**Kick-off memo: wooden solar toy car**

An educational toy brand wants a small wooden car that runs on sunlight. Children from about eight build it at a table, then race it outdoors or on a sunny floor. We make the kits under contract, 50,000 a year.

We are a toy shop working in sheet wood and small plastics. The brand restyles the body every season, so a new body shape must not need new tooling. The child does all the assembly with all-purpose glue and hand force.

**The car must:**
- fit within 150 x 105 x 70 mm when built, and weigh no more than 100 g
- run on sunlight alone, with a supply of 0.3 W at 2 V in full sun, like the brand's other solar kits
- reach 0.5 m/s on a smooth level floor in full sun, and start from rest on a 1 in 20 ramp
- stay within 0.5 m of a straight line over 3 m
- pass over ridges 2 mm high without grounding
- look like a racing car, with the drive in view while it turns
- be impossible to connect the wrong way round

**It must survive:**
- a hand leaning on the solar panel with 50 N
- a finger pressing with 10 N on the most exposed edge of the bodywork
- a fall of 0.75 m from a table onto a hard floor
- a wheel held still in full sun, for as long as the child likes
- a summer behind a window, at up to 60 °C

Toy safety is to EN 71-1, with no sharp points or edges within reach.

---

**What the sun gives and what the floor takes**

The supply is fixed at 0.3 W, so force is scarce. I plan for an 82 g car, which weighs 0.804 N. A 1 in 20 ramp takes 0.040 N. I allow 4% of the weight for rolling and axle drag, another 0.032 N. The wheels must therefore push with about 0.07 N from rest.

A panel of four silicon cells in series gives 2 V. Each cell is 39 x 11 mm, 1,716 mm² in all, so 0.3 W asks for about 17% efficiency in full sun. A stock 55 x 55 x 2.5 mm panel does this. For the motor I take a round 24.4 mm solar type that idles on 22 mA. On this panel it should give about 0.9 mN m at rest and 0.45 mN m running.

**One pair of gears, limited by the floor**

A wheel straight on the motor shaft would push with 0.9 / 17.5 = 0.051 N, which is too little for the ramp. A rubber belt could gear it down, but it ages in the sun and its tension costs friction. One pair of spur gears does the job.

The wheels are 35 mm across. A 56-tooth gear of module 0.5 measures 29 mm over its tips and clears the floor by 3.0 mm. Sixty teeth would leave 2.0 mm, nothing over the ridge. The pinion has 12 teeth, with a profile shift of 0.3 to avoid undercut. The ratio is 4.67.

With nine tenths passed on, the axle gets 0.9 x 4.67 x 0.9 = 3.8 mN m at rest. That is 0.22 N at the floor, and half as much running. At an estimated 1,900 rpm the motor turns the axle at about 400 rpm, or 0.73 m/s.

**A body cut from flat sheet**

A moulded body would need a new tool every season. A solid block of 135 x 60 x 20 mm at 450 kg/m³ weighs 73 g, and with 54 g of running gear and electrics it breaks the mass limit. Twelve plates of 2.5 mm plywood come to about 28 g, even at 680 kg/m³. They are laser cut, so a restyle is a new cutting file.

The plates join by tabs and glue. Each slot is 0.08 mm shorter than its tab, so it grips while the glue sets. It is 2.6 mm wide, to take the thickest sheet.

**Where the panel sits**

A flat panel above the motor would hide the drive. I put the panel ahead of the motor, on two wedge-shaped walls that rise aft at 15 degrees. This gives the racing profile and leaves motor and gears in view behind. Under an overhead sun the slope costs 3% of the light. With the sun behind the car at 45 degrees, the panel catches sin 30 = 0.50 of it, where a flat one would catch 0.71. That is the price of the shape, and speed and ramp have to be shown with it.

Two strips of 2 mm foam tape join panel and walls. They take up uneven edges. A rounded nose plate and an 80 mm wing complete the look.

**Axles at the deck's edges**

The axles could run in the side walls, extended downward. Those stand 43 mm apart, and the wheels touch the floor 39.1 mm from the centre line. Four small brackets on the deck's edges stand 62.5 mm apart instead.

A 50 N hand in the middle of the panel puts about 16 N on each front wheel. With brackets the axle bends under 16.2 x 7.85 = 127 N mm, which is 162 MPa in a 2 mm rod. With walls it would be 363 MPa.

The wide spacing also helps the car run straight. Each axle has 0.1 mm of play either way in its 2.2 mm holes. If both axles skew fully and oppositely, they stand 0.0064 rad apart. The car then curves at 94 / 0.0064 = 14.7 m radius and strays 0.31 m in 3 m. Bearings in the walls would give 0.45 m.

Both axles are the same headed steel wire, with a 2.2 mm seat and a 3 mm collar for the gear. The front one simply carries no gear. If one wheel comes off, the collar stops the axle leaving the car, though the front one can slip out of one bracket.

**Holding the gear centres in wood**

The centres are 17.15 mm, and plywood varies in thickness. So the can rests on the top edges of an 18.55 mm window in the deck, and the brackets hang from the same top face. The sheet's thickness drops out of the mesh. Deep roots and teeth thinned by 0.2 mm let the gears run 0.25 mm either side. The axle's play uses 0.1 mm of that.

A cap with its own window closes down on the can. Its two uprights stop 0.3 mm short of it, so the cap seats on the can and not on them. The can is bedded in glue at both windows.

The pinion is PA6, gripping the smooth shaft with three crush ribs. The gear is acetal, which runs dry. Both are moulded, as are the polypropylene wheels, which are hollow to save weight and so that they can drift inward past the brackets. Their blind bores cover the axle ends.

Left open, the mesh would pick up hair and grit. A clear polycarbonate guard, 34 x 10 mm and 13.3 mm high, covers it and adds about 1.5 g. A tab at each end drops into a notch of the gear's slot, which keeps the guard 0.5 mm off the pinion, and its rim is glued to the deck.

**Leads that fit only one way**

The motor's leads leave through the cap's window, arch over the cap and loop under the panel. They meet the panel's leads in two bullet connectors beside the left wall. One pair faces the other way, so the motor's red lead can't join the panel's black one. The slack lets both joints be lifted out with the panel in place. No lead crosses a moving joint.

**Building it at the table**

1. Glue the uprights into the deck. Press the pinion on the motor, set the motor in its window and glue the cap down.
2. Glue in the walls. Press the gear on its axle and bring it up through the deck's slot into mesh.
3. Glue on the right brackets, put in the front axle, then glue on the left brackets. Hold each one down on its tabs while the glue sets.
4. Press on the wheels, then glue on the nose plate, the gear guard and the wing.
5. Stick on the tape and panel, and plug in the leads.

As drawn, the wheels should come off by hand. The motor can't be changed without breaking glue.

**Check against the brief**

- **Size:** met, 135 x 94 x 59 mm within 150 x 105 x 70 mm.
- **New body shape without tooling:** met, since every body plate is laser cut. For 50,000 kits that is 600,000 plates a year, and the laser time isn't worked out yet.
- **Mass:** about 82 g by estimate; to be weighed.
- **Supply:** met by the panel's rating, 2 V and 150 mA.
- **Speed and ramp:** 0.73 m/s, and 0.22 N against 0.07 N, both estimated; to be tested, with the grip of the hard wheels. Half the light leaves at most 0.11 N, so the test must include the sun behind the car.
- **Straight running:** 0.31 m from axle play alone; to be tested with glued brackets.
- **Ridge:** it doesn't ground, with 3.0 mm under the gear; the climb itself is to be tested.
- **Racing look:** for the brand to judge.
- **Drive in view:** met; the gears show through their clear guard from behind and, ahead of the wing, from above. Beneath the deck the large gear stays open, and can still carry hair and grit up into the mesh. It needs a shield there too, worked out around the 1.0 mm left between gear and ridge. The glue's hold on the guard is to be tested.
- **Wrong connection:** met; reversed leads don't mate. The panel's own two leads can, which shorts it without harm.
- **50 N on the panel:** to be tested. At a front corner it puts about 40 N on one wheel and 400 MPa in the axle, which drawn C45 should take. Panel, foam and deck are less certain.
- **10 N on an edge:** the wing tip is worst. The wing sees about 22 MPa beside its slot; to be tested.
- **Fall:** to be tested, and the cap and the axles are the weak spots. If the 22 g motor is stopped at 200 g, it pushes with 43 N. The cap's glued tabs hold nearly 160 N at 2 MPa. In a cap 18 mm wide, the two rails beside its window would measure 2.75 mm and reach about 37 MPa, which is high for this plywood. So the cap is 20 mm wide, which gives 3.75 mm rails and 37 x 2.75 / 3.75 = 27 MPa. The 200 g is a guess, and 300 g would make it 40 MPa, so this cap must itself be dropped, and thickened if it cracks; guard and wall leave no room to widen it. Landing on two wheels at 200 g puts 80 N on each and 800 MPa in the axle. That bends drawn C45, so the axle must be thicker.
- **Held wheel:** met. The panel can't give more than 170 mA, and the heat stays below 0.3 W.
- **60 °C:** the press fits should still hold the stall torque after creep; to be tested. All-purpose glue and foam tape soften with heat, so grades that hold motor and panel at 60 °C have to be chosen first.
- **EN 71-1:** missed as drawn, since a wheel can be pulled off by hand and bares a blunt 2 mm axle end. The wheels must snap on, so that a child can fit them but not pull them off, and must still turn with the axle at 3.8 mN m; the snap has to be worked out, and alters wheel and axle. The nose plate's rear corners lie close beside the wheels, but still within reach, so they are rounded to 3 mm. The rest is to be tested.

Assembly by hand force is to be tested too. A wheel should take about 55 N, but a tight one may need 100 N and a tight gear more. Some children will need an adult's hand. That misses the brief, so the gear too needs a lighter fit, worked out to hold the 3.8 mN m after creep.

**Still open**

The model that follows has none of these yet, and all hold up its release:
- for the child's safety: wheel snap
- for building by hand: gear fit
- against hair in the mesh: shield below the deck
- for the fall: thicker axle
- for 60 °C: grades of glue and foam tape

design.py (build123d, millimetres) builds the pieces and their assembly, and ends with product, the parts list, where each made piece names the folder of its shop programs. Its other words: bodies: what moves as one, the first standing still; joins: how the copies of a body hold; joints: a tree, each at 0 in the pose drawn; couples: gears, screws, belts and cables; rolls: how it runs on the floor; cables: drawn only; order: each copy with the way it comes from, and how far; show: about six seconds of the product at work; along: threaded on before the wire is fixed; yearly: how many are made in a year; spec: the ratings, loads, sizes and flows of such a product; drives: what moves each axis; tolerances: datums, sizes and fits that matter, by piece.

FILE: design.py
"""Wooden solar toy car: a plywood body on four wheels, driven by a solar panel, a motor and one pair of spur gears."""

from math import acos, atan2, cos, degrees, pi, radians, sin, sqrt, tan

from build123d import *


# The nose points to -x and the left side to -y. The middle of the wheelbase is at x = 0.

# Plywood and its tab joints
PLY, PLY_SCATTER = 2.5, 0.1  # sheets are gauged; one that is further off gets programs for its own thickness
SLOT_W = PLY + PLY_SCATTER  # takes the thickest sheet; glue fills the rest
TIGHT = 0.08  # a slot is this much shorter than its tab, and grips while the glue sets, whatever the sheet
TAB_LEAD = 0.4  # chamfer on the corners of a tab

# Running gear
WHEELBASE = 94
WHEEL_D = 35
AXLE_Z = WHEEL_D / 2
FRONT_X, REAR_X = -WHEELBASE / 2, WHEELBASE / 2
AXLE_D, AXLE_L, AXLE_CHAMFER = 2, 90, 0.3
AXLE_HOLE = 2.2  # the axles run dry in the wood
PRESS = 0.05  # of wheels and gear on their seats, at the smallest moulded bore; the knurls still grip the largest
KNURL_RISE = 0.1  # the crests of a short straight knurl on each seat are this much larger; they are drawn plain
END_KNURL_L, GEAR_KNURL_L, AXLE_PILOT = 2.5, 1.5, 1  # the pilot is the tapered end
WHEEL_BORE, BORE_LEAD = AXLE_D - PRESS, 0.3
GEAR_SEAT_D = 2.2  # upset, so that the gear slides freely over the wheel's knurl and along the shank
GEAR_BORE = GEAR_SEAT_D - PRESS
COLLAR_D, COLLAR_L, COLLAR_EDGE = 3, 0.8, 0.2
SPOKE_ANGLE = -12

# Deck
DECK_FRONT, DECK_REAR, DECK_W, DECK_CORNER = -66, 69, 60, 8
DECK_Z = 20  # underside
DECK_TOP = DECK_Z + PLY
GEAR_SLOT_L, GEAR_SLOT_W = 31, 7

# Axle brackets; their heights count from the axle
BRACKET_L, BRACKET_TOP, BRACKET_CORNER = 20, 9, 5
BRACKET_BELLY = 4.5  # below the axle
BRACKET_TAB, BRACKET_TAB_PITCH = 4.5, 10  # one tab of the deck on each side of the axle
BRACKET_SLOT_Z = DECK_TOP - SLOT_W / 2 - AXLE_Z  # bracket and motor both bear on the deck's top, so its thickness stays out of the mesh

# Side walls; their heights count from the deck
WALL_Y = 21.5
WALL_FRONT, WALL_REAR, WALL_TIP, WALL_CORNER = -60.5, 63, 2.5, 10
SLOPE, SLOPE_END, SLOPE_BLEND = 15, 38, 15
WALL_TAB, WALL_TAB_X = 10, (-26, 30)

# Nose plate: x runs up the slope from the middle of its slots
NOSE_AT = 10  # along the slope from the wall's tip
NOSE_TAB = 11
NOSE_FRONT = -14.5
NOSE_SHOULDER, NOSE_REAR, NOSE_REAR_CORNER = (-7.5, 26.5), (9.5, 30), 3
NOSE_NOTCH = [(NOSE_REAR[0], 13.5), (7, 11), (5.5, 0)]
VENT_X, VENT_PITCH, VENT_W, VENT_CORNER = -1, 3.5, 2, 0.8
VENT_L = (20, 14, 8)

# Wing: x runs aft from the middle of its slots
WING_X, WING_HEIGHT, WING_TILT = 50, 33.5, 3
WING_TAB = 6
WING_SEAT = 5.5  # the wall carries the wing this far ahead of the tab's middle
WING_SPAN = 80
WING_LEADING = [(-9.5, 0), (-7, 23), (-6.5, 32), (-2.5, WING_SPAN / 2)]
WING_TIP = [(13, WING_SPAN / 2), (14, 32.5), (7.5, 28)]
WING_TRAILING = 4  # on the centre line
WING_TIP_CORNER = 3

# Motor: the round 300-size can with a 2 mm shaft
MOTOR_D, MOTOR_L, MOTOR_EDGE = 24.4, 12.3, 0.9
MOTOR_BOSS_D, MOTOR_BOSS_H = 6, 1.2
MOTOR_SHAFT_D, MOTOR_SHAFT_L, MOTOR_SHAFT_IN, MOTOR_SHAFT_PLAY = 2, 8, 10, 0.04
MOTOR_HOLE_D, MOTOR_HOLE_R, MOTOR_HOLE_DEPTH, MOTOR_HOLE_ANGLES = 1.6, 8.5, 2, (15, 45, 105)
MOTOR_SEAM, MOTOR_SEAM_SIZE = 2.5, 0.3  # from the back, where the end cap meets the can
OUTLET_ANGLE, OUTLET_W, OUTLET_L, OUTLET_H = 105, 1.8, 2.8, 0.6  # the leads' outlet on the end cap's rim

# Spur gears
MODULE, PRESSURE_ANGLE, ROOT_FILLET = 0.5, 20, 0.15
DEDENDUM, GEAR_THINNING = 1.55 * MODULE, 0.2  # deep roots and thin teeth run 0.25 either side of their centres
PINION_TEETH, PINION_SHIFT, PINION_L = 12, 0.3, 10
PINION_SEAT, PINION_CORE_D, PINION_END = 5.5, 1.3, 1.5  # the shaft bottoms in its seat; behind it the pinion is cored
PINION_BORE, PINION_MOUTH_D = MOTOR_SHAFT_D + 0.1, 2.6
CRUSH_RIBS, CRUSH_RIB_D, CRUSH = 3, 0.5, 0.05  # only these ribs grip the smooth 2 mm shaft: about 35 N seats the pinion
PINION_BAND = 0.05  # either side of the bore and its ribs, which one core pin forms
GEAR_TEETH, GEAR_W, GEAR_Y = 56, 1.5, -5
GEAR_HUB_D, GEAR_HUB_L = 5, 4.5
RECESS_D, RECESS_L = COLLAR_D + 0.2, 1.5  # in the hub's right end, for the axle's collar
GEAR_STOP_Y, GEAR_SEAT_L = GEAR_Y + GEAR_HUB_L / 2 - RECESS_L, GEAR_HUB_L - RECESS_L
RATIO = GEAR_TEETH / PINION_TEETH
# Contact ratio 1.47 and 0.2 of backlash; over the axle's whole play, 1.29 and 0.13 at the least.
CENTRES = MODULE * ((PINION_TEETH + GEAR_TEETH) / 2 + PINION_SHIFT)

# Motor holder: the can lies between the edges of a window in the deck and one in the cap
MOTOR_Y = 9.5
UPRIGHT_W, UPRIGHT_H, UPRIGHT_TAB, UPRIGHT_PITCH = 12, 18.7, 8, 29.5
CAP_L, CAP_W, CAP_CORNER, CAP_WINDOW = 37, 20, 2, 10
CAP_GAP = 0.3  # over the uprights' shoulders, so that the cap is glued hard down on the can; the tabs are longer by as much
CAP_Z = DECK_TOP + UPRIGHT_H + CAP_GAP
MOTOR_ROOM = MOTOR_L + 0.2  # between the windows' ends, with a glue line at each
SEAT_R = MOTOR_D / 2 - TIGHT / 4  # the can dents the windows' edges
MOTOR_Z = CAP_Z - sqrt(SEAT_R**2 - (CAP_WINDOW / 2) ** 2)
MOTOR_X = REAR_X - sqrt(CENTRES**2 - (MOTOR_Z - AXLE_Z) ** 2)
MOTOR_FACE_Y = MOTOR_Y - MOTOR_L / 2
DECK_WINDOW = 2 * sqrt(SEAT_R**2 - (MOTOR_Z - DECK_TOP) ** 2)
MESH_ANGLE = degrees(atan2(MOTOR_Z - AXLE_Z, MOTOR_X - REAR_X))

# Mouldings
DRAFT, INSIDE_FILLET = 1, 0.5

# Wheel: one hollow moulding; z runs outward from the tread's inner edge
TRACK = 94  # over the wheels' faces
WHEEL_W = 14.5
WHEEL_Y = TRACK / 2 - WHEEL_W
RIM_D, RIM_H, FACE_T, SPOKES, SPOKE_W = 24.5, 0.5, 1.6, 6, 2.3
FACE_BACK = WHEEL_W - FACE_T
WINDOW_IN, WINDOW_OUT, WINDOW_CORNER, WINDOW_DRAFT = 5, 10.5, 1, 4
STUD_HOLE_D, STUD_HOLE_R, NUT_AF, NUT_CORE_AF, RELIEF = 1.3, 3.5, 4, 2.3, 0.5
SPOKE_RIB_W, SPOKE_RIB_H = 0.9, 1.8  # behind each spoke
DRUM_D, DRUM_DEPTH = 30.4, 11.4  # the hollow under the tread
BOSS_D, BOSS_FROM = 4.4, 0.5  # the bosses end this far from the brackets, which gives an axle 1 of side play
BORE_FLOOR = AXLE_L / 2 - WHEEL_Y
BORE_GRIP, BORE_MOUTH_D = 5, 2.3
TREAD_R, TREAD_CROWN, SHOULDER_R = 17.2, 0.2, 1.2
SIDEWALL_Z, SIDEWALL_FALL = WHEEL_W - RIM_H, 0.5  # at the rim, and from there to the shoulder
BAND_FROM, BAND_TO, RIBS, RIB_D = 5.2, 8, 100, 0.7
LUGS = 20
NOTCH_W, NOTCH_FLARE, NOTCH_DEPTH, NOTCH_END_R = 2.8, 0.4, 1, 13.5
GROOVE_W, GROOVE_FLARE, GROOVE_DEPTH = 2.5, 0.3, 0.4

# Gear guard: one clear moulding over the mesh; z runs up from the deck, and x = 0 lies over the rear axle
GUARD_L, GUARD_W, GUARD_H, GUARD_T, GUARD_CORNER = 34, 10, 13.3, 1, 0.8
GUARD_Y = -6  # between the red lead's loop and the motor cap's edge
GUARD_TAB, GUARD_TAB_H, GUARD_PLAY = 5, 2, 0.2  # a tab at each end drops into a notch of the gear's slot
PINION_ROOM = 8.3  # width of the opening that passes down over the pinion

# Solar panel: x runs up the slope from its middle
PANEL_AT = 48.5  # along the slope from the wall's tip
PANEL, PANEL_T, PANEL_CORNER, PANEL_EDGE = 55, 2.5, 2, 1.5
CELLS, CELL_L, CELL_W, CELL_GAP = 4, 39, 11, 0.7
FINGERS, FINGER_W, BUSBAR_W, BUSBAR_TAB = 8, 0.15, 1.3, 1.5
CELL_T, FOIL_T = 0.3, 0.1  # cells and conductors lie under clear epoxy and are drawn flush with it
PAD_X, PAD_Y, PAD_D = 12, 14, 5
DAB_X, DAB_D, DAB_H = 5.5, 6, 2  # a dab of resin holds each lead to the back, ahead of its pad
TAPE_AT, TAPE_L, TAPE_W, TAPE_T, TAPE_CORNER = 50.5, 50, 8, 2, 0.5

# Leads and their joints
LEAD_D = 1
PLUG_D, PLUG_L, PLUG_NECK_D, PLUG_NECK_L, PIN_D, PIN_L = 4, 8, 2.4, 2, 2, 5
JOINT_X, JOINT_Y, JOINT_Z = 21, (-12, -17.5), DECK_TOP + PLUG_D / 2  # red, black: in the open bay behind the panel
LOOP_R, LOOP_Y = 4, (-15.5, -18.5)  # the panel's leads turn back over the joints, away from the gears; a finger lifts them out by these loops

ON_BASE = (Align.CENTER, Align.CENTER, Align.MIN)
UNDER_TOP = (Align.CENTER, Align.CENTER, Align.MAX)


def lean(height, angle=DRAFT):
    """How far a drafted wall leans over that height."""
    return height * tan(radians(angle))


def on_slope(along):
    """A point of the wall's sloping edge, in the wall's own plane."""
    return WALL_FRONT + along * cos(radians(SLOPE)), WALL_TIP + along * sin(radians(SLOPE))


def on_wing_seat(x):
    """The point of the wall's top edge at x, in the wall's own plane."""
    return x, WING_HEIGHT + lean(x - WING_X, WING_TILT)


def circles(part, d):
    return part.edges().filter_by(GeomType.CIRCLE).filter_by(lambda e: abs(2 * e.radius - d) < 0.005)


def corner(sketch, x, y):
    """The corner of an outline or a turned section that lies at that point."""
    return sketch.vertices().sort_by_distance((x, y, 0))[0]


def tab(length, height=PLY):
    """A tab that stands on the x axis."""
    with BuildSketch(mode=Mode.PRIVATE) as outline:
        Rectangle(length, 2 * height)
        chamfer(outline.vertices().group_by(Axis.Y)[-1], TAB_LEAD)
    return outline.sketch


def slot(length, rotation=0):
    """Cuts the slot for a tab of that length."""
    Rectangle(length - TIGHT, SLOT_W, rotation, mode=Mode.SUBTRACT)


def make_deck():
    with BuildPart() as deck:
        with BuildSketch():
            with Locations(((DECK_FRONT + DECK_REAR) / 2, 0)):
                RectangleRounded(DECK_REAR - DECK_FRONT, DECK_W, DECK_CORNER)
            for side, turn in ((1, 0), (-1, 180)):
                with Locations((FRONT_X, side * DECK_W / 2), (REAR_X, side * DECK_W / 2)):
                    with GridLocations(BRACKET_TAB_PITCH, 0, 2, 1):
                        add(tab(BRACKET_TAB), rotation=turn)
            with Locations(*[(x, y) for x in WALL_TAB_X for y in (-WALL_Y, WALL_Y)]):
                slot(WALL_TAB)
            with Locations((MOTOR_X, MOTOR_Y)):
                Rectangle(DECK_WINDOW, MOTOR_ROOM, mode=Mode.SUBTRACT)
                with GridLocations(UPRIGHT_PITCH, 0, 2, 1):
                    slot(UPRIGHT_TAB, 90)
            with Locations((REAR_X, GEAR_Y)):
                Rectangle(GEAR_SLOT_L, GEAR_SLOT_W, mode=Mode.SUBTRACT)
                Rectangle(GUARD_L + GUARD_PLAY, GUARD_TAB + GUARD_PLAY, mode=Mode.SUBTRACT)  # notches for the guard's tabs
        extrude(amount=PLY)
    return deck.part


def make_side_wall():
    slope_length = (SLOPE_END - WALL_FRONT) / cos(radians(SLOPE))
    with BuildPart() as wall:
        with BuildSketch() as outline:
            Polygon((WALL_FRONT, 0), (WALL_REAR, 0), on_wing_seat(WALL_REAR), on_wing_seat(WING_X - WING_SEAT),
                    on_slope(slope_length), on_slope(0), align=None)
            fillet(outline.vertices().sort_by(Axis.Y)[-1], WALL_CORNER)
            fillet(corner(outline, *on_slope(slope_length)), SLOPE_BLEND)
            with Locations(*[(x, 0) for x in WALL_TAB_X]):
                add(tab(WALL_TAB), rotation=180)
            with Locations(on_slope(NOSE_AT)):
                add(tab(NOSE_TAB), rotation=SLOPE)
            with Locations(on_wing_seat(WING_X)):
                add(tab(WING_TAB), rotation=WING_TILT)
        extrude(amount=PLY)
    return wall.part


def make_nose_plate():
    with BuildPart() as nose:
        with BuildSketch() as outline:
            with BuildLine():
                Polyline(NOSE_SHOULDER, NOSE_REAR, *NOSE_NOTCH)
                mirror(about=Plane.XZ)
                ThreePointArc(NOSE_SHOULDER, (NOSE_FRONT, 0), (NOSE_SHOULDER[0], -NOSE_SHOULDER[1]))
            make_face()
            fillet([corner(outline, NOSE_REAR[0], side * NOSE_REAR[1]) for side in (-1, 1)], NOSE_REAR_CORNER)
            with GridLocations(0, 2 * WALL_Y, 1, 2):
                slot(NOSE_TAB)
            for k, length in enumerate(VENT_L):
                with Locations((VENT_X - k * VENT_PITCH, 0)):
                    RectangleRounded(VENT_W, length, VENT_CORNER, mode=Mode.SUBTRACT)
        extrude(amount=PLY)
    return nose.part


def make_wing():
    root_x, root_y = WING_TIP[-1]
    with BuildPart() as wing:
        with BuildSketch() as outline:
            with BuildLine():
                Polyline(*WING_LEADING, *WING_TIP)
                mirror(about=Plane.XZ)
                ThreePointArc((root_x, root_y), (WING_TRAILING, 0), (root_x, -root_y))
            make_face()
            fillet(outline.vertices().filter_by(lambda v: v.X > WING_TRAILING), WING_TIP_CORNER)
            with GridLocations(0, 2 * WALL_Y, 1, 2):
                slot(WING_TAB)
        extrude(amount=PLY)
    return wing.part


def make_motor_upright():
    with BuildPart() as upright:
        with BuildSketch():
            Rectangle(UPRIGHT_W, UPRIGHT_H)
            for side, turn in ((1, 0), (-1, 180)):
                with Locations((0, side * UPRIGHT_H / 2)):
                    add(tab(UPRIGHT_TAB, PLY + CAP_GAP), rotation=turn)
        extrude(amount=PLY)
    return upright.part


def make_motor_cap():
    with BuildPart() as cap:
        with BuildSketch():
            RectangleRounded(CAP_L, CAP_W, CAP_CORNER)
            Rectangle(CAP_WINDOW, MOTOR_ROOM, mode=Mode.SUBTRACT)
            with GridLocations(UPRIGHT_PITCH, 0, 2, 1):
                slot(UPRIGHT_TAB, 90)
        extrude(amount=PLY)
    return cap.part


def make_axle_bracket():
    with BuildPart() as bracket:
        with BuildSketch() as outline:
            Rectangle(BRACKET_L, BRACKET_TOP, align=(Align.CENTER, Align.MIN))
            fillet(outline.vertices().group_by(Axis.Y)[-1], BRACKET_CORNER)
            with BuildLine():
                ThreePointArc((-BRACKET_L / 2, 0), (0, -BRACKET_BELLY), (BRACKET_L / 2, 0))
                Line((BRACKET_L / 2, 0), (-BRACKET_L / 2, 0))
            make_face()
            Circle(AXLE_HOLE / 2, mode=Mode.SUBTRACT)
            with Locations((0, BRACKET_SLOT_Z)):
                with GridLocations(BRACKET_TAB_PITCH, 0, 2, 1):
                    slot(BRACKET_TAB)
        extrude(amount=PLY)
    return bracket.part


def axle_profile():
    """The axle as headed, as (r, z) from its left end to its right; its z is the car's y."""
    r, end, seat_from = AXLE_D / 2, AXLE_L / 2, GEAR_STOP_Y - GEAR_SEAT_L
    collar_r, collar_to = COLLAR_D / 2, GEAR_STOP_Y + COLLAR_L
    return [(0, -end), (r - AXLE_CHAMFER, -end), (r, AXLE_PILOT - end),
            (r, seat_from - BORE_LEAD), (GEAR_SEAT_D / 2, seat_from), (GEAR_SEAT_D / 2, GEAR_STOP_Y),
            (collar_r - COLLAR_EDGE, GEAR_STOP_Y), (collar_r, GEAR_STOP_Y + COLLAR_EDGE), (r, collar_to),
            (r, end - AXLE_PILOT), (r - AXLE_CHAMFER, end), (0, end)]


def make_axle():
    with BuildPart() as axle:
        with BuildSketch(Plane.XZ):
            Polygon(*axle_profile(), align=None)
        revolve(axis=Axis.Z)
    return axle.part


def spur_outline(teeth, shift=0, thinning=0):
    """Involute teeth, with a tooth on +x."""
    alpha = radians(PRESSURE_ANGLE)
    pitch = MODULE * teeth / 2
    base, root, tip = pitch * cos(alpha), pitch + shift * MODULE - DEDENDUM, pitch + (shift + 1) * MODULE
    start = max(base, root)

    def flank(r, middle, side):
        roll = acos(min(base / r, 1))
        half = (pi / 2 + 2 * shift * tan(alpha) - thinning / MODULE) / teeth + (tan(alpha) - alpha) - (tan(roll) - roll)
        return r * cos(middle + side * half), r * sin(middle + side * half)

    with BuildSketch(mode=Mode.PRIVATE) as outline:
        with BuildLine():
            for k in range(teeth):
                middle, following = 2 * pi * k / teeth, 2 * pi * (k + 1) / teeth
                for side in (-1, 1):
                    if root < start:
                        Line(flank(root, middle, side), flank(start, middle, side))
                    ThreePointArc(*[flank(r, middle, side) for r in (start, (start + tip) / 2, tip)])
                RadiusArc(flank(tip, middle, -1), flank(tip, middle, 1), -tip)
                RadiusArc(flank(root, middle, 1), flank(root, following, -1), -root)
        make_face()
        fillet(outline.vertices().filter_by(lambda v: Vector(v).length < root + 0.01), ROOT_FILLET)
    return outline.sketch


def make_pinion():
    with BuildPart() as pinion:
        extrude(spur_outline(PINION_TEETH, PINION_SHIFT), amount=PINION_L)
        with BuildSketch():
            Circle(PINION_BORE / 2)
            with PolarLocations((MOTOR_SHAFT_D + CRUSH_RIB_D) / 2 - CRUSH, CRUSH_RIBS):
                Circle(CRUSH_RIB_D / 2, mode=Mode.SUBTRACT)
        extrude(amount=PINION_SEAT, mode=Mode.SUBTRACT)
        Cone(PINION_MOUTH_D / 2, 0, PINION_MOUTH_D / 2, align=ON_BASE, mode=Mode.SUBTRACT)
        with BuildSketch(Plane.XY.offset(PINION_SEAT)):
            Circle(PINION_CORE_D / 2)
        extrude(amount=PINION_L - PINION_END - PINION_SEAT, taper=DRAFT, mode=Mode.SUBTRACT)
    return pinion.part


def make_axle_gear():
    with BuildPart() as gear:
        extrude(spur_outline(GEAR_TEETH, thinning=GEAR_THINNING), amount=GEAR_W / 2, both=True)
        for side in (1, -1):
            with BuildSketch(Plane.XY.offset(side * GEAR_W / 2)):
                Circle(GEAR_HUB_D / 2)
            extrude(amount=side * (GEAR_HUB_L - GEAR_W) / 2, taper=DRAFT)
        fillet(circles(gear, GEAR_HUB_D), INSIDE_FILLET)
        with BuildSketch(Plane.XZ):
            end, stop = GEAR_HUB_L / 2, RECESS_L - GEAR_HUB_L / 2
            Polygon((0, -end), (RECESS_D / 2 + lean(RECESS_L), -end), (RECESS_D / 2, stop),  # the collar's recess
                    (GEAR_BORE / 2 + BORE_LEAD / 2, stop), (GEAR_BORE / 2, stop + BORE_LEAD), (GEAR_BORE / 2, end), (0, end), align=None)
        revolve(axis=Axis.Z, mode=Mode.SUBTRACT)
    return gear.part


def tread_cutter(section, start, end, width, flare):
    """A notch in the tread at +x: that section, cut between two flanks that open from start to end."""
    with BuildPart(mode=Mode.PRIVATE) as cutter:
        with BuildSketch(Plane.XZ):
            add(section)
        extrude(amount=width, both=True)
        with BuildSketch(Plane.YZ):
            Polygon((-width / 2, start), (width / 2, start), ((width + flare) / 2, end), (-(width + flare) / 2, end), align=None)
        extrude(amount=WHEEL_D, both=True, mode=Mode.INTERSECT)
    return cutter.part


def make_wheel():
    edge_r, shoulder_z = TREAD_R - TREAD_CROWN, SIDEWALL_Z - SIDEWALL_FALL
    grip_from, drum_r = BORE_FLOOR - BORE_GRIP, DRUM_D / 2 - lean(DRUM_DEPTH)
    mouth_r, boss_end_r = BORE_MOUTH_D / 2 + lean(grip_from - BOSS_FROM), BOSS_D / 2 - lean(FACE_BACK - BOSS_FROM, DRAFT / 2)
    with BuildSketch() as notch:  # between two shoulder lugs, and on down the sidewall
        floor = (edge_r - NOTCH_DEPTH, shoulder_z - NOTCH_DEPTH / 2)
        Polygon((TREAD_R - NOTCH_DEPTH, BAND_TO), (WHEEL_D, BAND_TO), (WHEEL_D, WHEEL_W), (NOTCH_END_R, WHEEL_W),
                (NOTCH_END_R, SIDEWALL_Z), floor, align=None)
        fillet(corner(notch, *floor), SHOULDER_R)
    with BuildSketch() as groove:  # between two inner blocks
        Polygon((edge_r - GROOVE_DEPTH, 0), (WHEEL_D, 0), (WHEEL_D, BAND_FROM), (TREAD_R - GROOVE_DEPTH, BAND_FROM), align=None)
    with BuildPart() as wheel:
        with BuildSketch(Plane.XZ) as section:
            Polygon(
                (0, WHEEL_W), (0, BORE_FLOOR), (WHEEL_BORE / 2, BORE_FLOOR), (WHEEL_BORE / 2, grip_from),  # the axle's seat
                (BORE_MOUTH_D / 2, grip_from - BORE_LEAD), (mouth_r, BOSS_FROM),  # its lead-in
                (boss_end_r, BOSS_FROM), (BOSS_D / 2, FACE_BACK),  # boss
                (RIM_D / 2, FACE_BACK), (drum_r, DRUM_DEPTH), (DRUM_D / 2, 0),  # hollow
                (edge_r, 0), (TREAD_R, BAND_FROM), (TREAD_R, BAND_TO), (edge_r, shoulder_z),  # tread
                (RIM_D / 2 + lean(RIM_H, WINDOW_DRAFT), SIDEWALL_Z), (RIM_D / 2, WHEEL_W),  # sidewall and rim
                align=None)
            fillet(corner(section, edge_r, shoulder_z), SHOULDER_R)
            fillet([corner(section, BOSS_D / 2, FACE_BACK), corner(section, drum_r, DRUM_DEPTH)], INSIDE_FILLET)
        revolve(axis=Axis.Z)
        with BuildSketch(Plane.XY.offset(FACE_BACK)):
            with PolarLocations((BOSS_D + DRUM_D) / 4, SPOKES):
                Rectangle((DRUM_D - BOSS_D) / 2 + SPOKE_RIB_W, SPOKE_RIB_W)
        extrude(amount=-SPOKE_RIB_H, taper=DRAFT)
        with BuildSketch(Plane.XY.offset(WHEEL_W)) as windows:
            Circle(WINDOW_OUT)
            RegularPolygon(WINDOW_IN, SPOKES, major_radius=False, mode=Mode.SUBTRACT)
            with PolarLocations(RIM_D / 4, SPOKES):
                Rectangle(RIM_D / 2, SPOKE_W, mode=Mode.SUBTRACT)
            fillet(windows.vertices(), WINDOW_CORNER)
        extrude(amount=-FACE_T, taper=-WINDOW_DRAFT, mode=Mode.SUBTRACT)
        with BuildSketch(Plane.XY.offset(WHEEL_W)):
            RegularPolygon(NUT_AF / 2, SPOKES, major_radius=False)
            RegularPolygon(NUT_CORE_AF / 2, SPOKES, major_radius=False, mode=Mode.SUBTRACT)
        extrude(amount=-RELIEF, mode=Mode.SUBTRACT)
        with PolarLocations(STUD_HOLE_R, SPOKES, start_angle=180 / SPOKES):
            Hole(STUD_HOLE_D / 2)
        with PolarLocations(0, LUGS):
            add(tread_cutter(notch.sketch, BAND_TO, WHEEL_W, NOTCH_W, NOTCH_FLARE), mode=Mode.SUBTRACT)
        with PolarLocations(0, LUGS, start_angle=180 / LUGS):
            add(tread_cutter(groove.sketch, BAND_FROM, 0, GROOVE_W, GROOVE_FLARE), mode=Mode.SUBTRACT)
        with BuildSketch(Plane.XY.offset(BAND_FROM)):
            with PolarLocations((WHEEL_D - RIB_D) / 2, RIBS):
                Circle(RIB_D / 2)
        extrude(amount=BAND_TO - BAND_FROM)
    return wheel.part


def make_gear_guard():
    with BuildPart() as guard:
        with BuildSketch():
            Rectangle(GUARD_L, GUARD_W)
        extrude(amount=GUARD_H, taper=DRAFT)
        fillet(guard.edges().filter_by(lambda e: e.center().Z > 1), GUARD_CORNER)  # all but the rim
        with BuildSketch():
            Rectangle(GUARD_L - 2 * GUARD_T, GUARD_W - 2 * GUARD_T)
        extrude(amount=GUARD_H - GUARD_T, taper=DRAFT, mode=Mode.SUBTRACT)
        with BuildSketch(Plane.XZ):
            with Locations((MOTOR_X - REAR_X, MOTOR_Z - DECK_TOP)):
                Circle(PINION_ROOM / 2)
                Rectangle(PINION_ROOM, GUARD_H, align=(Align.CENTER, Align.MAX))
        extrude(amount=-GUARD_W, mode=Mode.SUBTRACT)  # through the wall on the motor's side only
        with BuildSketch():
            with Locations((0, GEAR_Y - GUARD_Y)):
                with GridLocations(GUARD_L - GUARD_T, 0, 2, 1):
                    Rectangle(GUARD_T, GUARD_TAB)
        extrude(amount=-GUARD_TAB_H, taper=DRAFT)
    return guard.part


def make_foam_tape():
    with BuildPart() as tape:
        with BuildSketch():
            RectangleRounded(TAPE_L, TAPE_W, TAPE_CORNER)
        extrude(amount=TAPE_T)
    return tape.part


def make_motor():
    """The face lies on z = 0 and the can behind it."""
    with BuildPart() as motor:
        Cylinder(MOTOR_D / 2, MOTOR_L, align=UNDER_TOP)
        fillet(motor.edges().group_by(Axis.Z)[-1], MOTOR_EDGE)
        chamfer(motor.edges().group_by(Axis.Z)[0], MOTOR_SEAM_SIZE)
        with BuildSketch(Plane.XY.offset(MOTOR_SEAM - MOTOR_L)):
            Circle(MOTOR_D / 2)
            Circle(MOTOR_D / 2 - MOTOR_SEAM_SIZE, mode=Mode.SUBTRACT)
        extrude(amount=MOTOR_SEAM_SIZE, mode=Mode.SUBTRACT)
        with Locations((0, 0, -MOTOR_L / 2)):
            Cylinder(MOTOR_BOSS_D / 2, MOTOR_L + 2 * MOTOR_BOSS_H)  # the two bearings
        with BuildSketch(Plane.XY.offset(MOTOR_SEAM_SIZE - MOTOR_L)):
            with PolarLocations(MOTOR_D / 2, 1, start_angle=OUTLET_ANGLE):
                Rectangle(2 * OUTLET_H, OUTLET_W)
        extrude(amount=OUTLET_L)
        for angle in MOTOR_HOLE_ANGLES:
            with PolarLocations(MOTOR_HOLE_R, 2, start_angle=angle):
                Cylinder(MOTOR_HOLE_D / 2, MOTOR_HOLE_DEPTH, align=UNDER_TOP, mode=Mode.SUBTRACT)
        Cylinder((MOTOR_SHAFT_D + MOTOR_SHAFT_PLAY) / 2, 2 * (MOTOR_SHAFT_IN + MOTOR_SHAFT_PLAY), mode=Mode.SUBTRACT)
    return motor.part


def make_motor_shaft():
    with BuildPart() as shaft:
        with Locations((0, 0, -MOTOR_SHAFT_IN)):
            Cylinder(MOTOR_SHAFT_D / 2, MOTOR_SHAFT_IN + MOTOR_SHAFT_L, align=ON_BASE)
        chamfer(shaft.edges().group_by(Axis.Z)[-1], AXLE_CHAMFER)
    return shaft.part


def make_panel_conductors():
    """The fingers and a busbar on each cell, a tab at each end of the row, and the two solder pads on the back."""
    with BuildPart() as conductors:
        with BuildSketch(Plane.XY.offset(PANEL_T)):
            with GridLocations(0, CELL_W + CELL_GAP, 1, CELLS):
                with GridLocations(0, CELL_W / FINGERS, 1, FINGERS):
                    Rectangle(CELL_L, FINGER_W)
            with Locations((-(CELL_L + BUSBAR_W) / 2, 0)):
                with GridLocations(0, CELL_W + CELL_GAP, 1, CELLS):
                    Rectangle(BUSBAR_W, CELL_W)
                with GridLocations(0, CELLS * (CELL_W + CELL_GAP) + BUSBAR_TAB, 1, 2):
                    Rectangle(BUSBAR_W, BUSBAR_TAB)
        extrude(amount=-FOIL_T)
        with Locations((PAD_X, -PAD_Y), (PAD_X, PAD_Y)):
            Cylinder(PAD_D / 2, FOIL_T, align=ON_BASE)
    return conductors.part


def make_panel_cells():
    with BuildPart() as cells:
        with BuildSketch(Plane.XY.offset(PANEL_T)):
            with GridLocations(0, CELL_W + CELL_GAP, 1, CELLS):
                Rectangle(CELL_L, CELL_W)
        extrude(amount=-CELL_T)
        add(make_panel_conductors(), mode=Mode.SUBTRACT)
    return cells.part


def make_solar_panel():
    with BuildPart() as panel:
        with BuildSketch():
            RectangleRounded(PANEL, PANEL, PANEL_CORNER)
        extrude(amount=PANEL_T)
        fillet(panel.edges().group_by(Axis.Z)[-1], PANEL_EDGE)  # the epoxy is domed at its edge
        with Locations((DAB_X, -PAD_Y), (DAB_X, PAD_Y)):
            Cone(DAB_D / 2 - DAB_H / 2, DAB_D / 2, DAB_H, align=UNDER_TOP)
            Box(DAB_D, LEAD_D, LEAD_D, align=UNDER_TOP, mode=Mode.SUBTRACT)
        add(make_panel_cells(), mode=Mode.SUBTRACT)
        add(make_panel_conductors(), mode=Mode.SUBTRACT)
    return panel.part


def plug_sleeve():
    """The insulation of a bullet connector, behind its mating face on z = 0."""
    with BuildPart(mode=Mode.PRIVATE) as sleeve:
        Cylinder(PLUG_D / 2, PLUG_L - PLUG_NECK_L, align=UNDER_TOP)
        with Locations((0, 0, -PLUG_L)):
            Cone(PLUG_NECK_D / 2, PLUG_D / 2, PLUG_NECK_L, align=ON_BASE)
    return sleeve.part


def make_lead_plug():
    with BuildPart() as plug:
        add(plug_sleeve())
        Cylinder(PIN_D / 2, PIN_L, align=ON_BASE)
        chamfer(plug.edges().group_by(Axis.Z)[-1], BORE_LEAD)
    return plug.part


def make_lead_socket():
    with BuildPart() as socket:
        add(plug_sleeve())
        Cylinder(PIN_D / 2, PIN_L, align=UNDER_TOP, mode=Mode.SUBTRACT)
    return socket.part


def across(x, y, z, angle=0, side=-1):
    """A place whose own z points across the car to that side, turned by angle from +x toward +z."""
    return Location((x, y, z), (-90 * side, 0, 0)) * Rot(Z=-side * angle)


def sloping(along, y=0, above=0):
    """A place on the walls' slope."""
    x, height = on_slope(along)
    return Location((x, y, DECK_TOP + height), (0, -SLOPE, 0)) * Pos(Z=above)


AT_MOTOR = across(MOTOR_X, MOTOR_FACE_Y, MOTOR_Z)
AT_PANEL = sloping(PANEL_AT, above=TAPE_T)
CORNERS = [(x, side) for x in (FRONT_X, REAR_X) for side in (-1, 1)]
AT_WHEELS = [across(x, side * WHEEL_Y, AXLE_Z, SPOKE_ANGLE, side) for x, side in CORNERS]

if __name__ == "__main__":
    side_wall, upright, bracket, axle = make_side_wall(), make_motor_upright(), make_axle_bracket(), make_axle()
    wheel, tape, plug, socket = make_wheel(), make_foam_tape(), make_lead_plug(), make_lead_socket()
    assembly = Compound(children=[
        Location((0, 0, DECK_Z)) * make_deck(),  # Deck-1
        *[across(0, y + PLY / 2, DECK_TOP) * side_wall for y in (-WALL_Y, WALL_Y)],  # Side wall
        sloping(NOSE_AT) * make_nose_plate(),  # Nose plate-1
        Location((WING_X, 0, DECK_TOP + WING_HEIGHT), (0, -WING_TILT, 0)) * make_wing(),  # Wing-1
        *[Location((MOTOR_X + (end * UPRIGHT_PITCH - PLY) / 2, MOTOR_Y, DECK_TOP + UPRIGHT_H / 2), (90, 90, 0)) * upright for end in (-1, 1)],  # Motor upright
        Location((MOTOR_X, MOTOR_Y, CAP_Z)) * make_motor_cap(),  # Motor cap-1
        *[across(x, (side * (DECK_W + PLY) + PLY) / 2, AXLE_Z) * bracket for x, side in CORNERS],  # Axle bracket
        AT_MOTOR * make_motor(),  # Motor-1
        AT_MOTOR * make_motor_shaft(),  # Motor shaft-1
        across(MOTOR_X, MOTOR_FACE_Y - MOTOR_SHAFT_L + PINION_SEAT, MOTOR_Z, MESH_ANGLE + 180) * make_pinion(),  # Pinion-1
        across(REAR_X, GEAR_Y, AXLE_Z, MESH_ANGLE + 180 / GEAR_TEETH) * make_axle_gear(),  # Axle gear-1
        *[across(x, 0, AXLE_Z, side=1) * axle for x in (FRONT_X, REAR_X)],  # Axle
        *[place * wheel for place in AT_WHEELS],  # Wheel
        Location((REAR_X, GUARD_Y, DECK_TOP)) * make_gear_guard(),  # Gear guard-1
        *[sloping(TAPE_AT, side * (PANEL - TAPE_W) / 2) * tape for side in (-1, 1)],  # Foam tape
        AT_PANEL * make_solar_panel(),  # Solar panel-1
        AT_PANEL * make_panel_cells(),  # Panel cells-1
        AT_PANEL * make_panel_conductors(),  # Panel conductors-1
        *[Location((JOINT_X, y, JOINT_Z), (0, turn, 0)) * plug for y, turn in zip(JOINT_Y, (-90, 90))],  # Lead plug
        *[Location((JOINT_X, y, JOINT_Z), (0, turn, 0)) * socket for y, turn in zip(JOINT_Y, (90, -90))],  # Lead socket
    ])


def point(place, *at):
    return list((place * Pos(*at)).position)


def normal(tilt):
    return [-sin(radians(tilt)), 0, cos(radians(tilt))]


def lead(colour, *way):
    """An insulated wire through points, each with its heading."""
    return {"d": LEAD_D, "finish": f"{colour} plastic", "through": [["body", at, heading] for at, heading in way]}


def plate(folder):
    return {"folder": folder, "material": "plywood", "finish": "spruce"}  # bare basswood plywood, scorched at its edges


MOTOR = "solar DC motor RF-300, 0.5 to 3 V, 3500 rpm at 3 V, 22 mA idle, with leads"
SOLAR = "small solar panel 2 V 0.3 W 150 mA, 55 x 55 x 2.5, epoxy, with leads"
BULLET = "insulated bullet connector 2 mm, 3 A, plug and socket"
# The motor gives 0.45 mN m running and 0.9 mN m at rest on the panel's full current; the gears pass nine tenths of it.
RATED_TORQUE, STALL_TORQUE = 0.0019, 0.0038  # N m at the rear axle
UP, DOWN, FORE, AFT, LEFT, RIGHT = [0, 0, 1], [0, 0, -1], [-1, 0, 0], [1, 0, 0], [0, -1, 0], [0, 1, 0]
OUTLET = [point(AT_MOTOR * Rot(Z=OUTLET_ANGLE), MOTOR_D / 2 + OUTLET_H, 0, MOTOR_SEAM_SIZE - MOTOR_L + OUTLET_L * k) for k in (0.25, 0.75)]
UNMESH = 3 * MODULE  # the gear's last move, straight toward the pinion
UPHILL = [cos(radians(SLOPE)), 0, sin(radians(SLOPE))]
TO_PAD = [[(point(AT_PANEL, x, y, -LEAD_D / 2), UPHILL) for x in (DAB_X - DAB_D / 2, PAD_X)] for y in (-PAD_Y, PAD_Y)]
INTO_JOINT = [([JOINT_X - PLUG_L, y, JOINT_Z], AFT) for y in JOINT_Y]
FROM_JOINT = [[([JOINT_X + PLUG_L, y, JOINT_Z], AFT), ([JOINT_X + PLUG_L + LOOP_R, (y + back) / 2, JOINT_Z + LOOP_R], [0, back - y, 2 * LOOP_R]),
               ([JOINT_X + PLUG_L, back, JOINT_Z + 2 * LOOP_R], FORE)] for y, back in zip(JOINT_Y, LOOP_Y)]

product = {
    "name": "Wooden solar toy car",
    "yearly": 50000,
    "pieces": {
        "Deck": plate("deck"),
        "Side wall": plate("side_wall"),
        "Nose plate": plate("nose_plate"),
        "Wing": plate("wing"),
        "Motor upright": plate("motor_upright"),
        "Motor cap": plate("motor_cap"),
        "Axle bracket": plate("axle_bracket"),
        "Axle": {"folder": "axle", "material": "steel C45", "finish": "nickel"},
        "Pinion": {"folder": "pinion", "material": "PA6", "finish": "#f07814 plastic"},
        "Axle gear": {"folder": "axle_gear", "material": "acetal (POM)", "finish": "#f07814 plastic"},
        "Wheel": {"folder": "wheel", "material": "PP", "finish": "#2e3238 plastic"},
        "Gear guard": {"folder": "gear_guard", "material": "polycarbonate", "finish": "clear plastic"},
        "Foam tape": {"folder": "foam_tape", "material": "foam", "finish": "white plastic"},
        "Motor": {"bought": MOTOR, "material": "steel", "finish": "zinc steel", "grams": 21.4},
        "Motor shaft": {"bought": MOTOR, "material": "steel", "finish": "steel", "grams": 0.44},
        "Solar panel": {"bought": SOLAR, "material": "fibreglass and epoxy", "finish": "#1c222b plastic", "grams": 9.5},
        "Panel cells": {"bought": SOLAR, "material": "silicon", "finish": "#22385a plastic", "grams": 1.2},
        "Panel conductors": {"bought": SOLAR, "material": "tinned copper", "finish": "tinned", "grams": 0.2},
        "Lead plug": {"bought": BULLET, "material": "brass in PVC", "finish": "black plastic", "grams": 0.3},
        "Lead socket": {"bought": BULLET, "material": "brass in PVC", "finish": "black plastic", "grams": 0.3},
    },
    "tolerances": {"Pinion": {"features": [{"at": [0, 0, PINION_SEAT / 2], "d": PINION_BORE, "size": [-PINION_BAND, PINION_BAND]}]}},
    "bodies": {
        "body": ["Deck-1"],
        "front wheels": ["Axle-1", "Wheel-1", "Wheel-2"],
        "rear wheels": ["Axle-2", "Axle gear-1", "Wheel-3", "Wheel-4"],
        "rotor": ["Motor shaft-1", "Pinion-1"],
    },
    "joins": [
        # Every tab is pressed home with all-purpose glue, and the can is bedded in it at both windows
        *[[f"Side wall-{k}", other, "glue"] for k in (1, 2) for other in ("Deck-1", "Nose plate-1", "Wing-1")],
        *[[f"Motor upright-{k}", other, "glue"] for k in (1, 2) for other in ("Deck-1", "Motor cap-1")],
        *[[f"Axle bracket-{k}", "Deck-1", "glue"] for k in (1, 2, 3, 4)],
        ["Gear guard-1", "Deck-1", "glue"],
        *[["Motor-1", other, "glue"] for other in ("Deck-1", "Motor cap-1")],
        *[[f"Foam tape-{k}", other, "glue"] for k in (1, 2) for other in (f"Side wall-{k}", "Solar panel-1")],
        ["Panel cells-1", "Solar panel-1", "glue"],  # cast in the epoxy by the panel's maker
        *[[f"Wheel-{k}", f"Axle-{(k + 1) // 2}", "press"] for k in (1, 2, 3, 4)],
        ["Pinion-1", "Motor shaft-1", "press"],
        ["Axle gear-1", "Axle-2", "press"],
    ],
    "joints": [
        {"name": "front axle", "type": "hinge", "on": "body", "moves": "front wheels", "at": [FRONT_X, 0, AXLE_Z], "axis": LEFT},
        {"name": "rear axle", "type": "hinge", "on": "body", "moves": "rear wheels", "at": [REAR_X, 0, AXLE_Z], "axis": LEFT},
        {"name": "motor", "type": "hinge", "on": "body", "moves": "rotor", "at": [MOTOR_X, MOTOR_FACE_Y, MOTOR_Z], "axis": LEFT},
    ],
    "couples": [{"follows": "motor", "drive": "rear axle", "ratio": -RATIO, "between": ["Pinion-1", "Axle gear-1"]}],
    "drives": [{"joint": "rear axle", "by": ["Motor-1", "Motor shaft-1"], "rated": RATED_TORQUE, "peak": STALL_TORQUE, "speed": 2400, "brake": False}],
    "rolls": {"along": FORE, "wheels": [["front axle", "Wheel-1"], ["front axle", "Wheel-2"], ["rear axle", "Wheel-3"], ["rear axle", "Wheel-4"]], "driven_by": "rear axle"},
    # One rail: the panel, 2 V and 150 mA in full sun, 170 mA shorted. It feeds the motor directly, with no driver or switch.
    # Plus pad, red lead, red joint, motor, black joint, black lead, minus pad. Leads are 0.08 mm2 (1 A), joints 3 A.
    # The two joints face opposite ways, so that the poles can't be swapped. Shade on the panel stops the car.
    # The leads' slack lies under the panel, and lets both joints be lifted clear of the walls with the panel in place.
    "cables": [
        lead("red", (OUTLET[0], [-0.2, -0.2, 1]), ([MOTOR_X - 6.5, 9, 47.5], [-0.2, -1, 0]), ([MOTOR_X - 11, -2, 44], [-0.7, -0.5, -0.6]),
             ([15, -4, 40], [-1, -0.2, -0.3]), ([5, -7.5, 31.5], [0, -0.4, -1]), INTO_JOINT[0]),
        lead("black", (OUTLET[1], [-0.1, -0.2, 1]), ([MOTOR_X - 5, 7, 47], [-0.2, -1, 0]), ([MOTOR_X - 8, -3, 42.5], [-0.4, -0.4, -0.8]),
             ([19, -4.5, 38], [-1, -0.2, -0.2]), ([0, -2, 33], [-1, -0.2, -0.4]), ([-6, -10, 27], [0.1, -1, -0.4]), INTO_JOINT[1]),
        lead("red", *FROM_JOINT[0], ([-12, -13, 31], FORE), ([-16.5, -13.5, 35], UP), *TO_PAD[0]),
        lead("black", *FROM_JOINT[1], ([-10, -17, 29], [-1, 0.1, -0.2]), ([-26, 0, 29], [0, 1, 0.2]), *TO_PAD[1]),
    ],
    "order": [
        {"put": ["Deck-1"]},
        {"put": ["Motor upright-1", "Motor upright-2"], "from": UP, "travel": 10},
        {"group": "motor", "steps": [{"put": ["Motor-1", "Motor shaft-1"]}, {"put": ["Pinion-1"], "from": LEFT, "travel": 12}]},
        {"put": ["@motor"], "from": UP, "travel": 35},
        {"put": ["Motor cap-1"], "from": UP, "travel": 10},
        {"put": ["Side wall-1", "Side wall-2"], "from": UP, "travel": 30},
        {"group": "geared axle", "steps": [{"put": ["Axle-2"]}, {"put": ["Axle gear-1"], "from": LEFT, "travel": AXLE_L / 2}]},
        {"put": ["@geared axle"], "path": [[-UNMESH * cos(radians(MESH_ANGLE)), 0, -UNMESH * sin(radians(MESH_ANGLE))], [0, 0, -25]]},
        {"put": ["Axle bracket-2", "Axle bracket-4"], "from": RIGHT, "travel": 20},  # each bracket is held down on its tabs while the glue sets
        {"put": ["Axle-1"], "from": LEFT, "travel": 20},
        {"put": ["Axle bracket-1", "Axle bracket-3"], "from": LEFT, "travel": 20},
        *[{"put": [f"Wheel-{k}"], "from": [0, side, 0], "travel": 20} for k, (_, side) in enumerate(CORNERS, 1)],
        {"put": ["Nose plate-1"], "from": normal(SLOPE), "travel": 15},
        {"put": ["Gear guard-1"], "from": UP, "travel": 20},
        {"put": ["Wing-1"], "from": normal(WING_TILT), "travel": 10},
        {"put": ["Foam tape-1", "Foam tape-2"], "from": normal(SLOPE), "travel": 10},
        {"put": ["Solar panel-1", "Panel cells-1", "Panel conductors-1"], "from": normal(SLOPE), "travel": 20},
        *[step for k, way in ((1, AFT), (2, FORE)) for step in (  # plugged together above the car, and laid down in the open bay
            {"group": f"joint {k}", "steps": [{"put": [f"Lead socket-{k}"]}, {"put": [f"Lead plug-{k}"], "from": way, "travel": 2 * PIN_L}]},
            {"put": [f"@joint {k}"], "from": UP, "travel": 35})],
    ],
    "show": [{"move": {"rear axle": 180}, "seconds": 1.5}, {"move": {"rear axle": 1080}, "seconds": 4.5, "steady": True}],
    "spec": {
        "size": [DECK_REAR - DECK_FRONT, TRACK, 59],
        "grams": 82,  # an estimate
        "volts": 2,
        "watts": 0.3,
        "loads": [
            {"on": "Solar panel-1", "newtons": 50, "way": DOWN},
            {"on": "Wing-1", "newtons": 10, "way": DOWN, "at": [WING_X, WING_SPAN / 2 - PLY, DECK_TOP + WING_HEIGHT + PLY]},
            {"joint": "rear axle", "newton_metres": STALL_TORQUE},  # a wheel held in the sun; turned by hand, it only spins the motor
        ],
    },
}
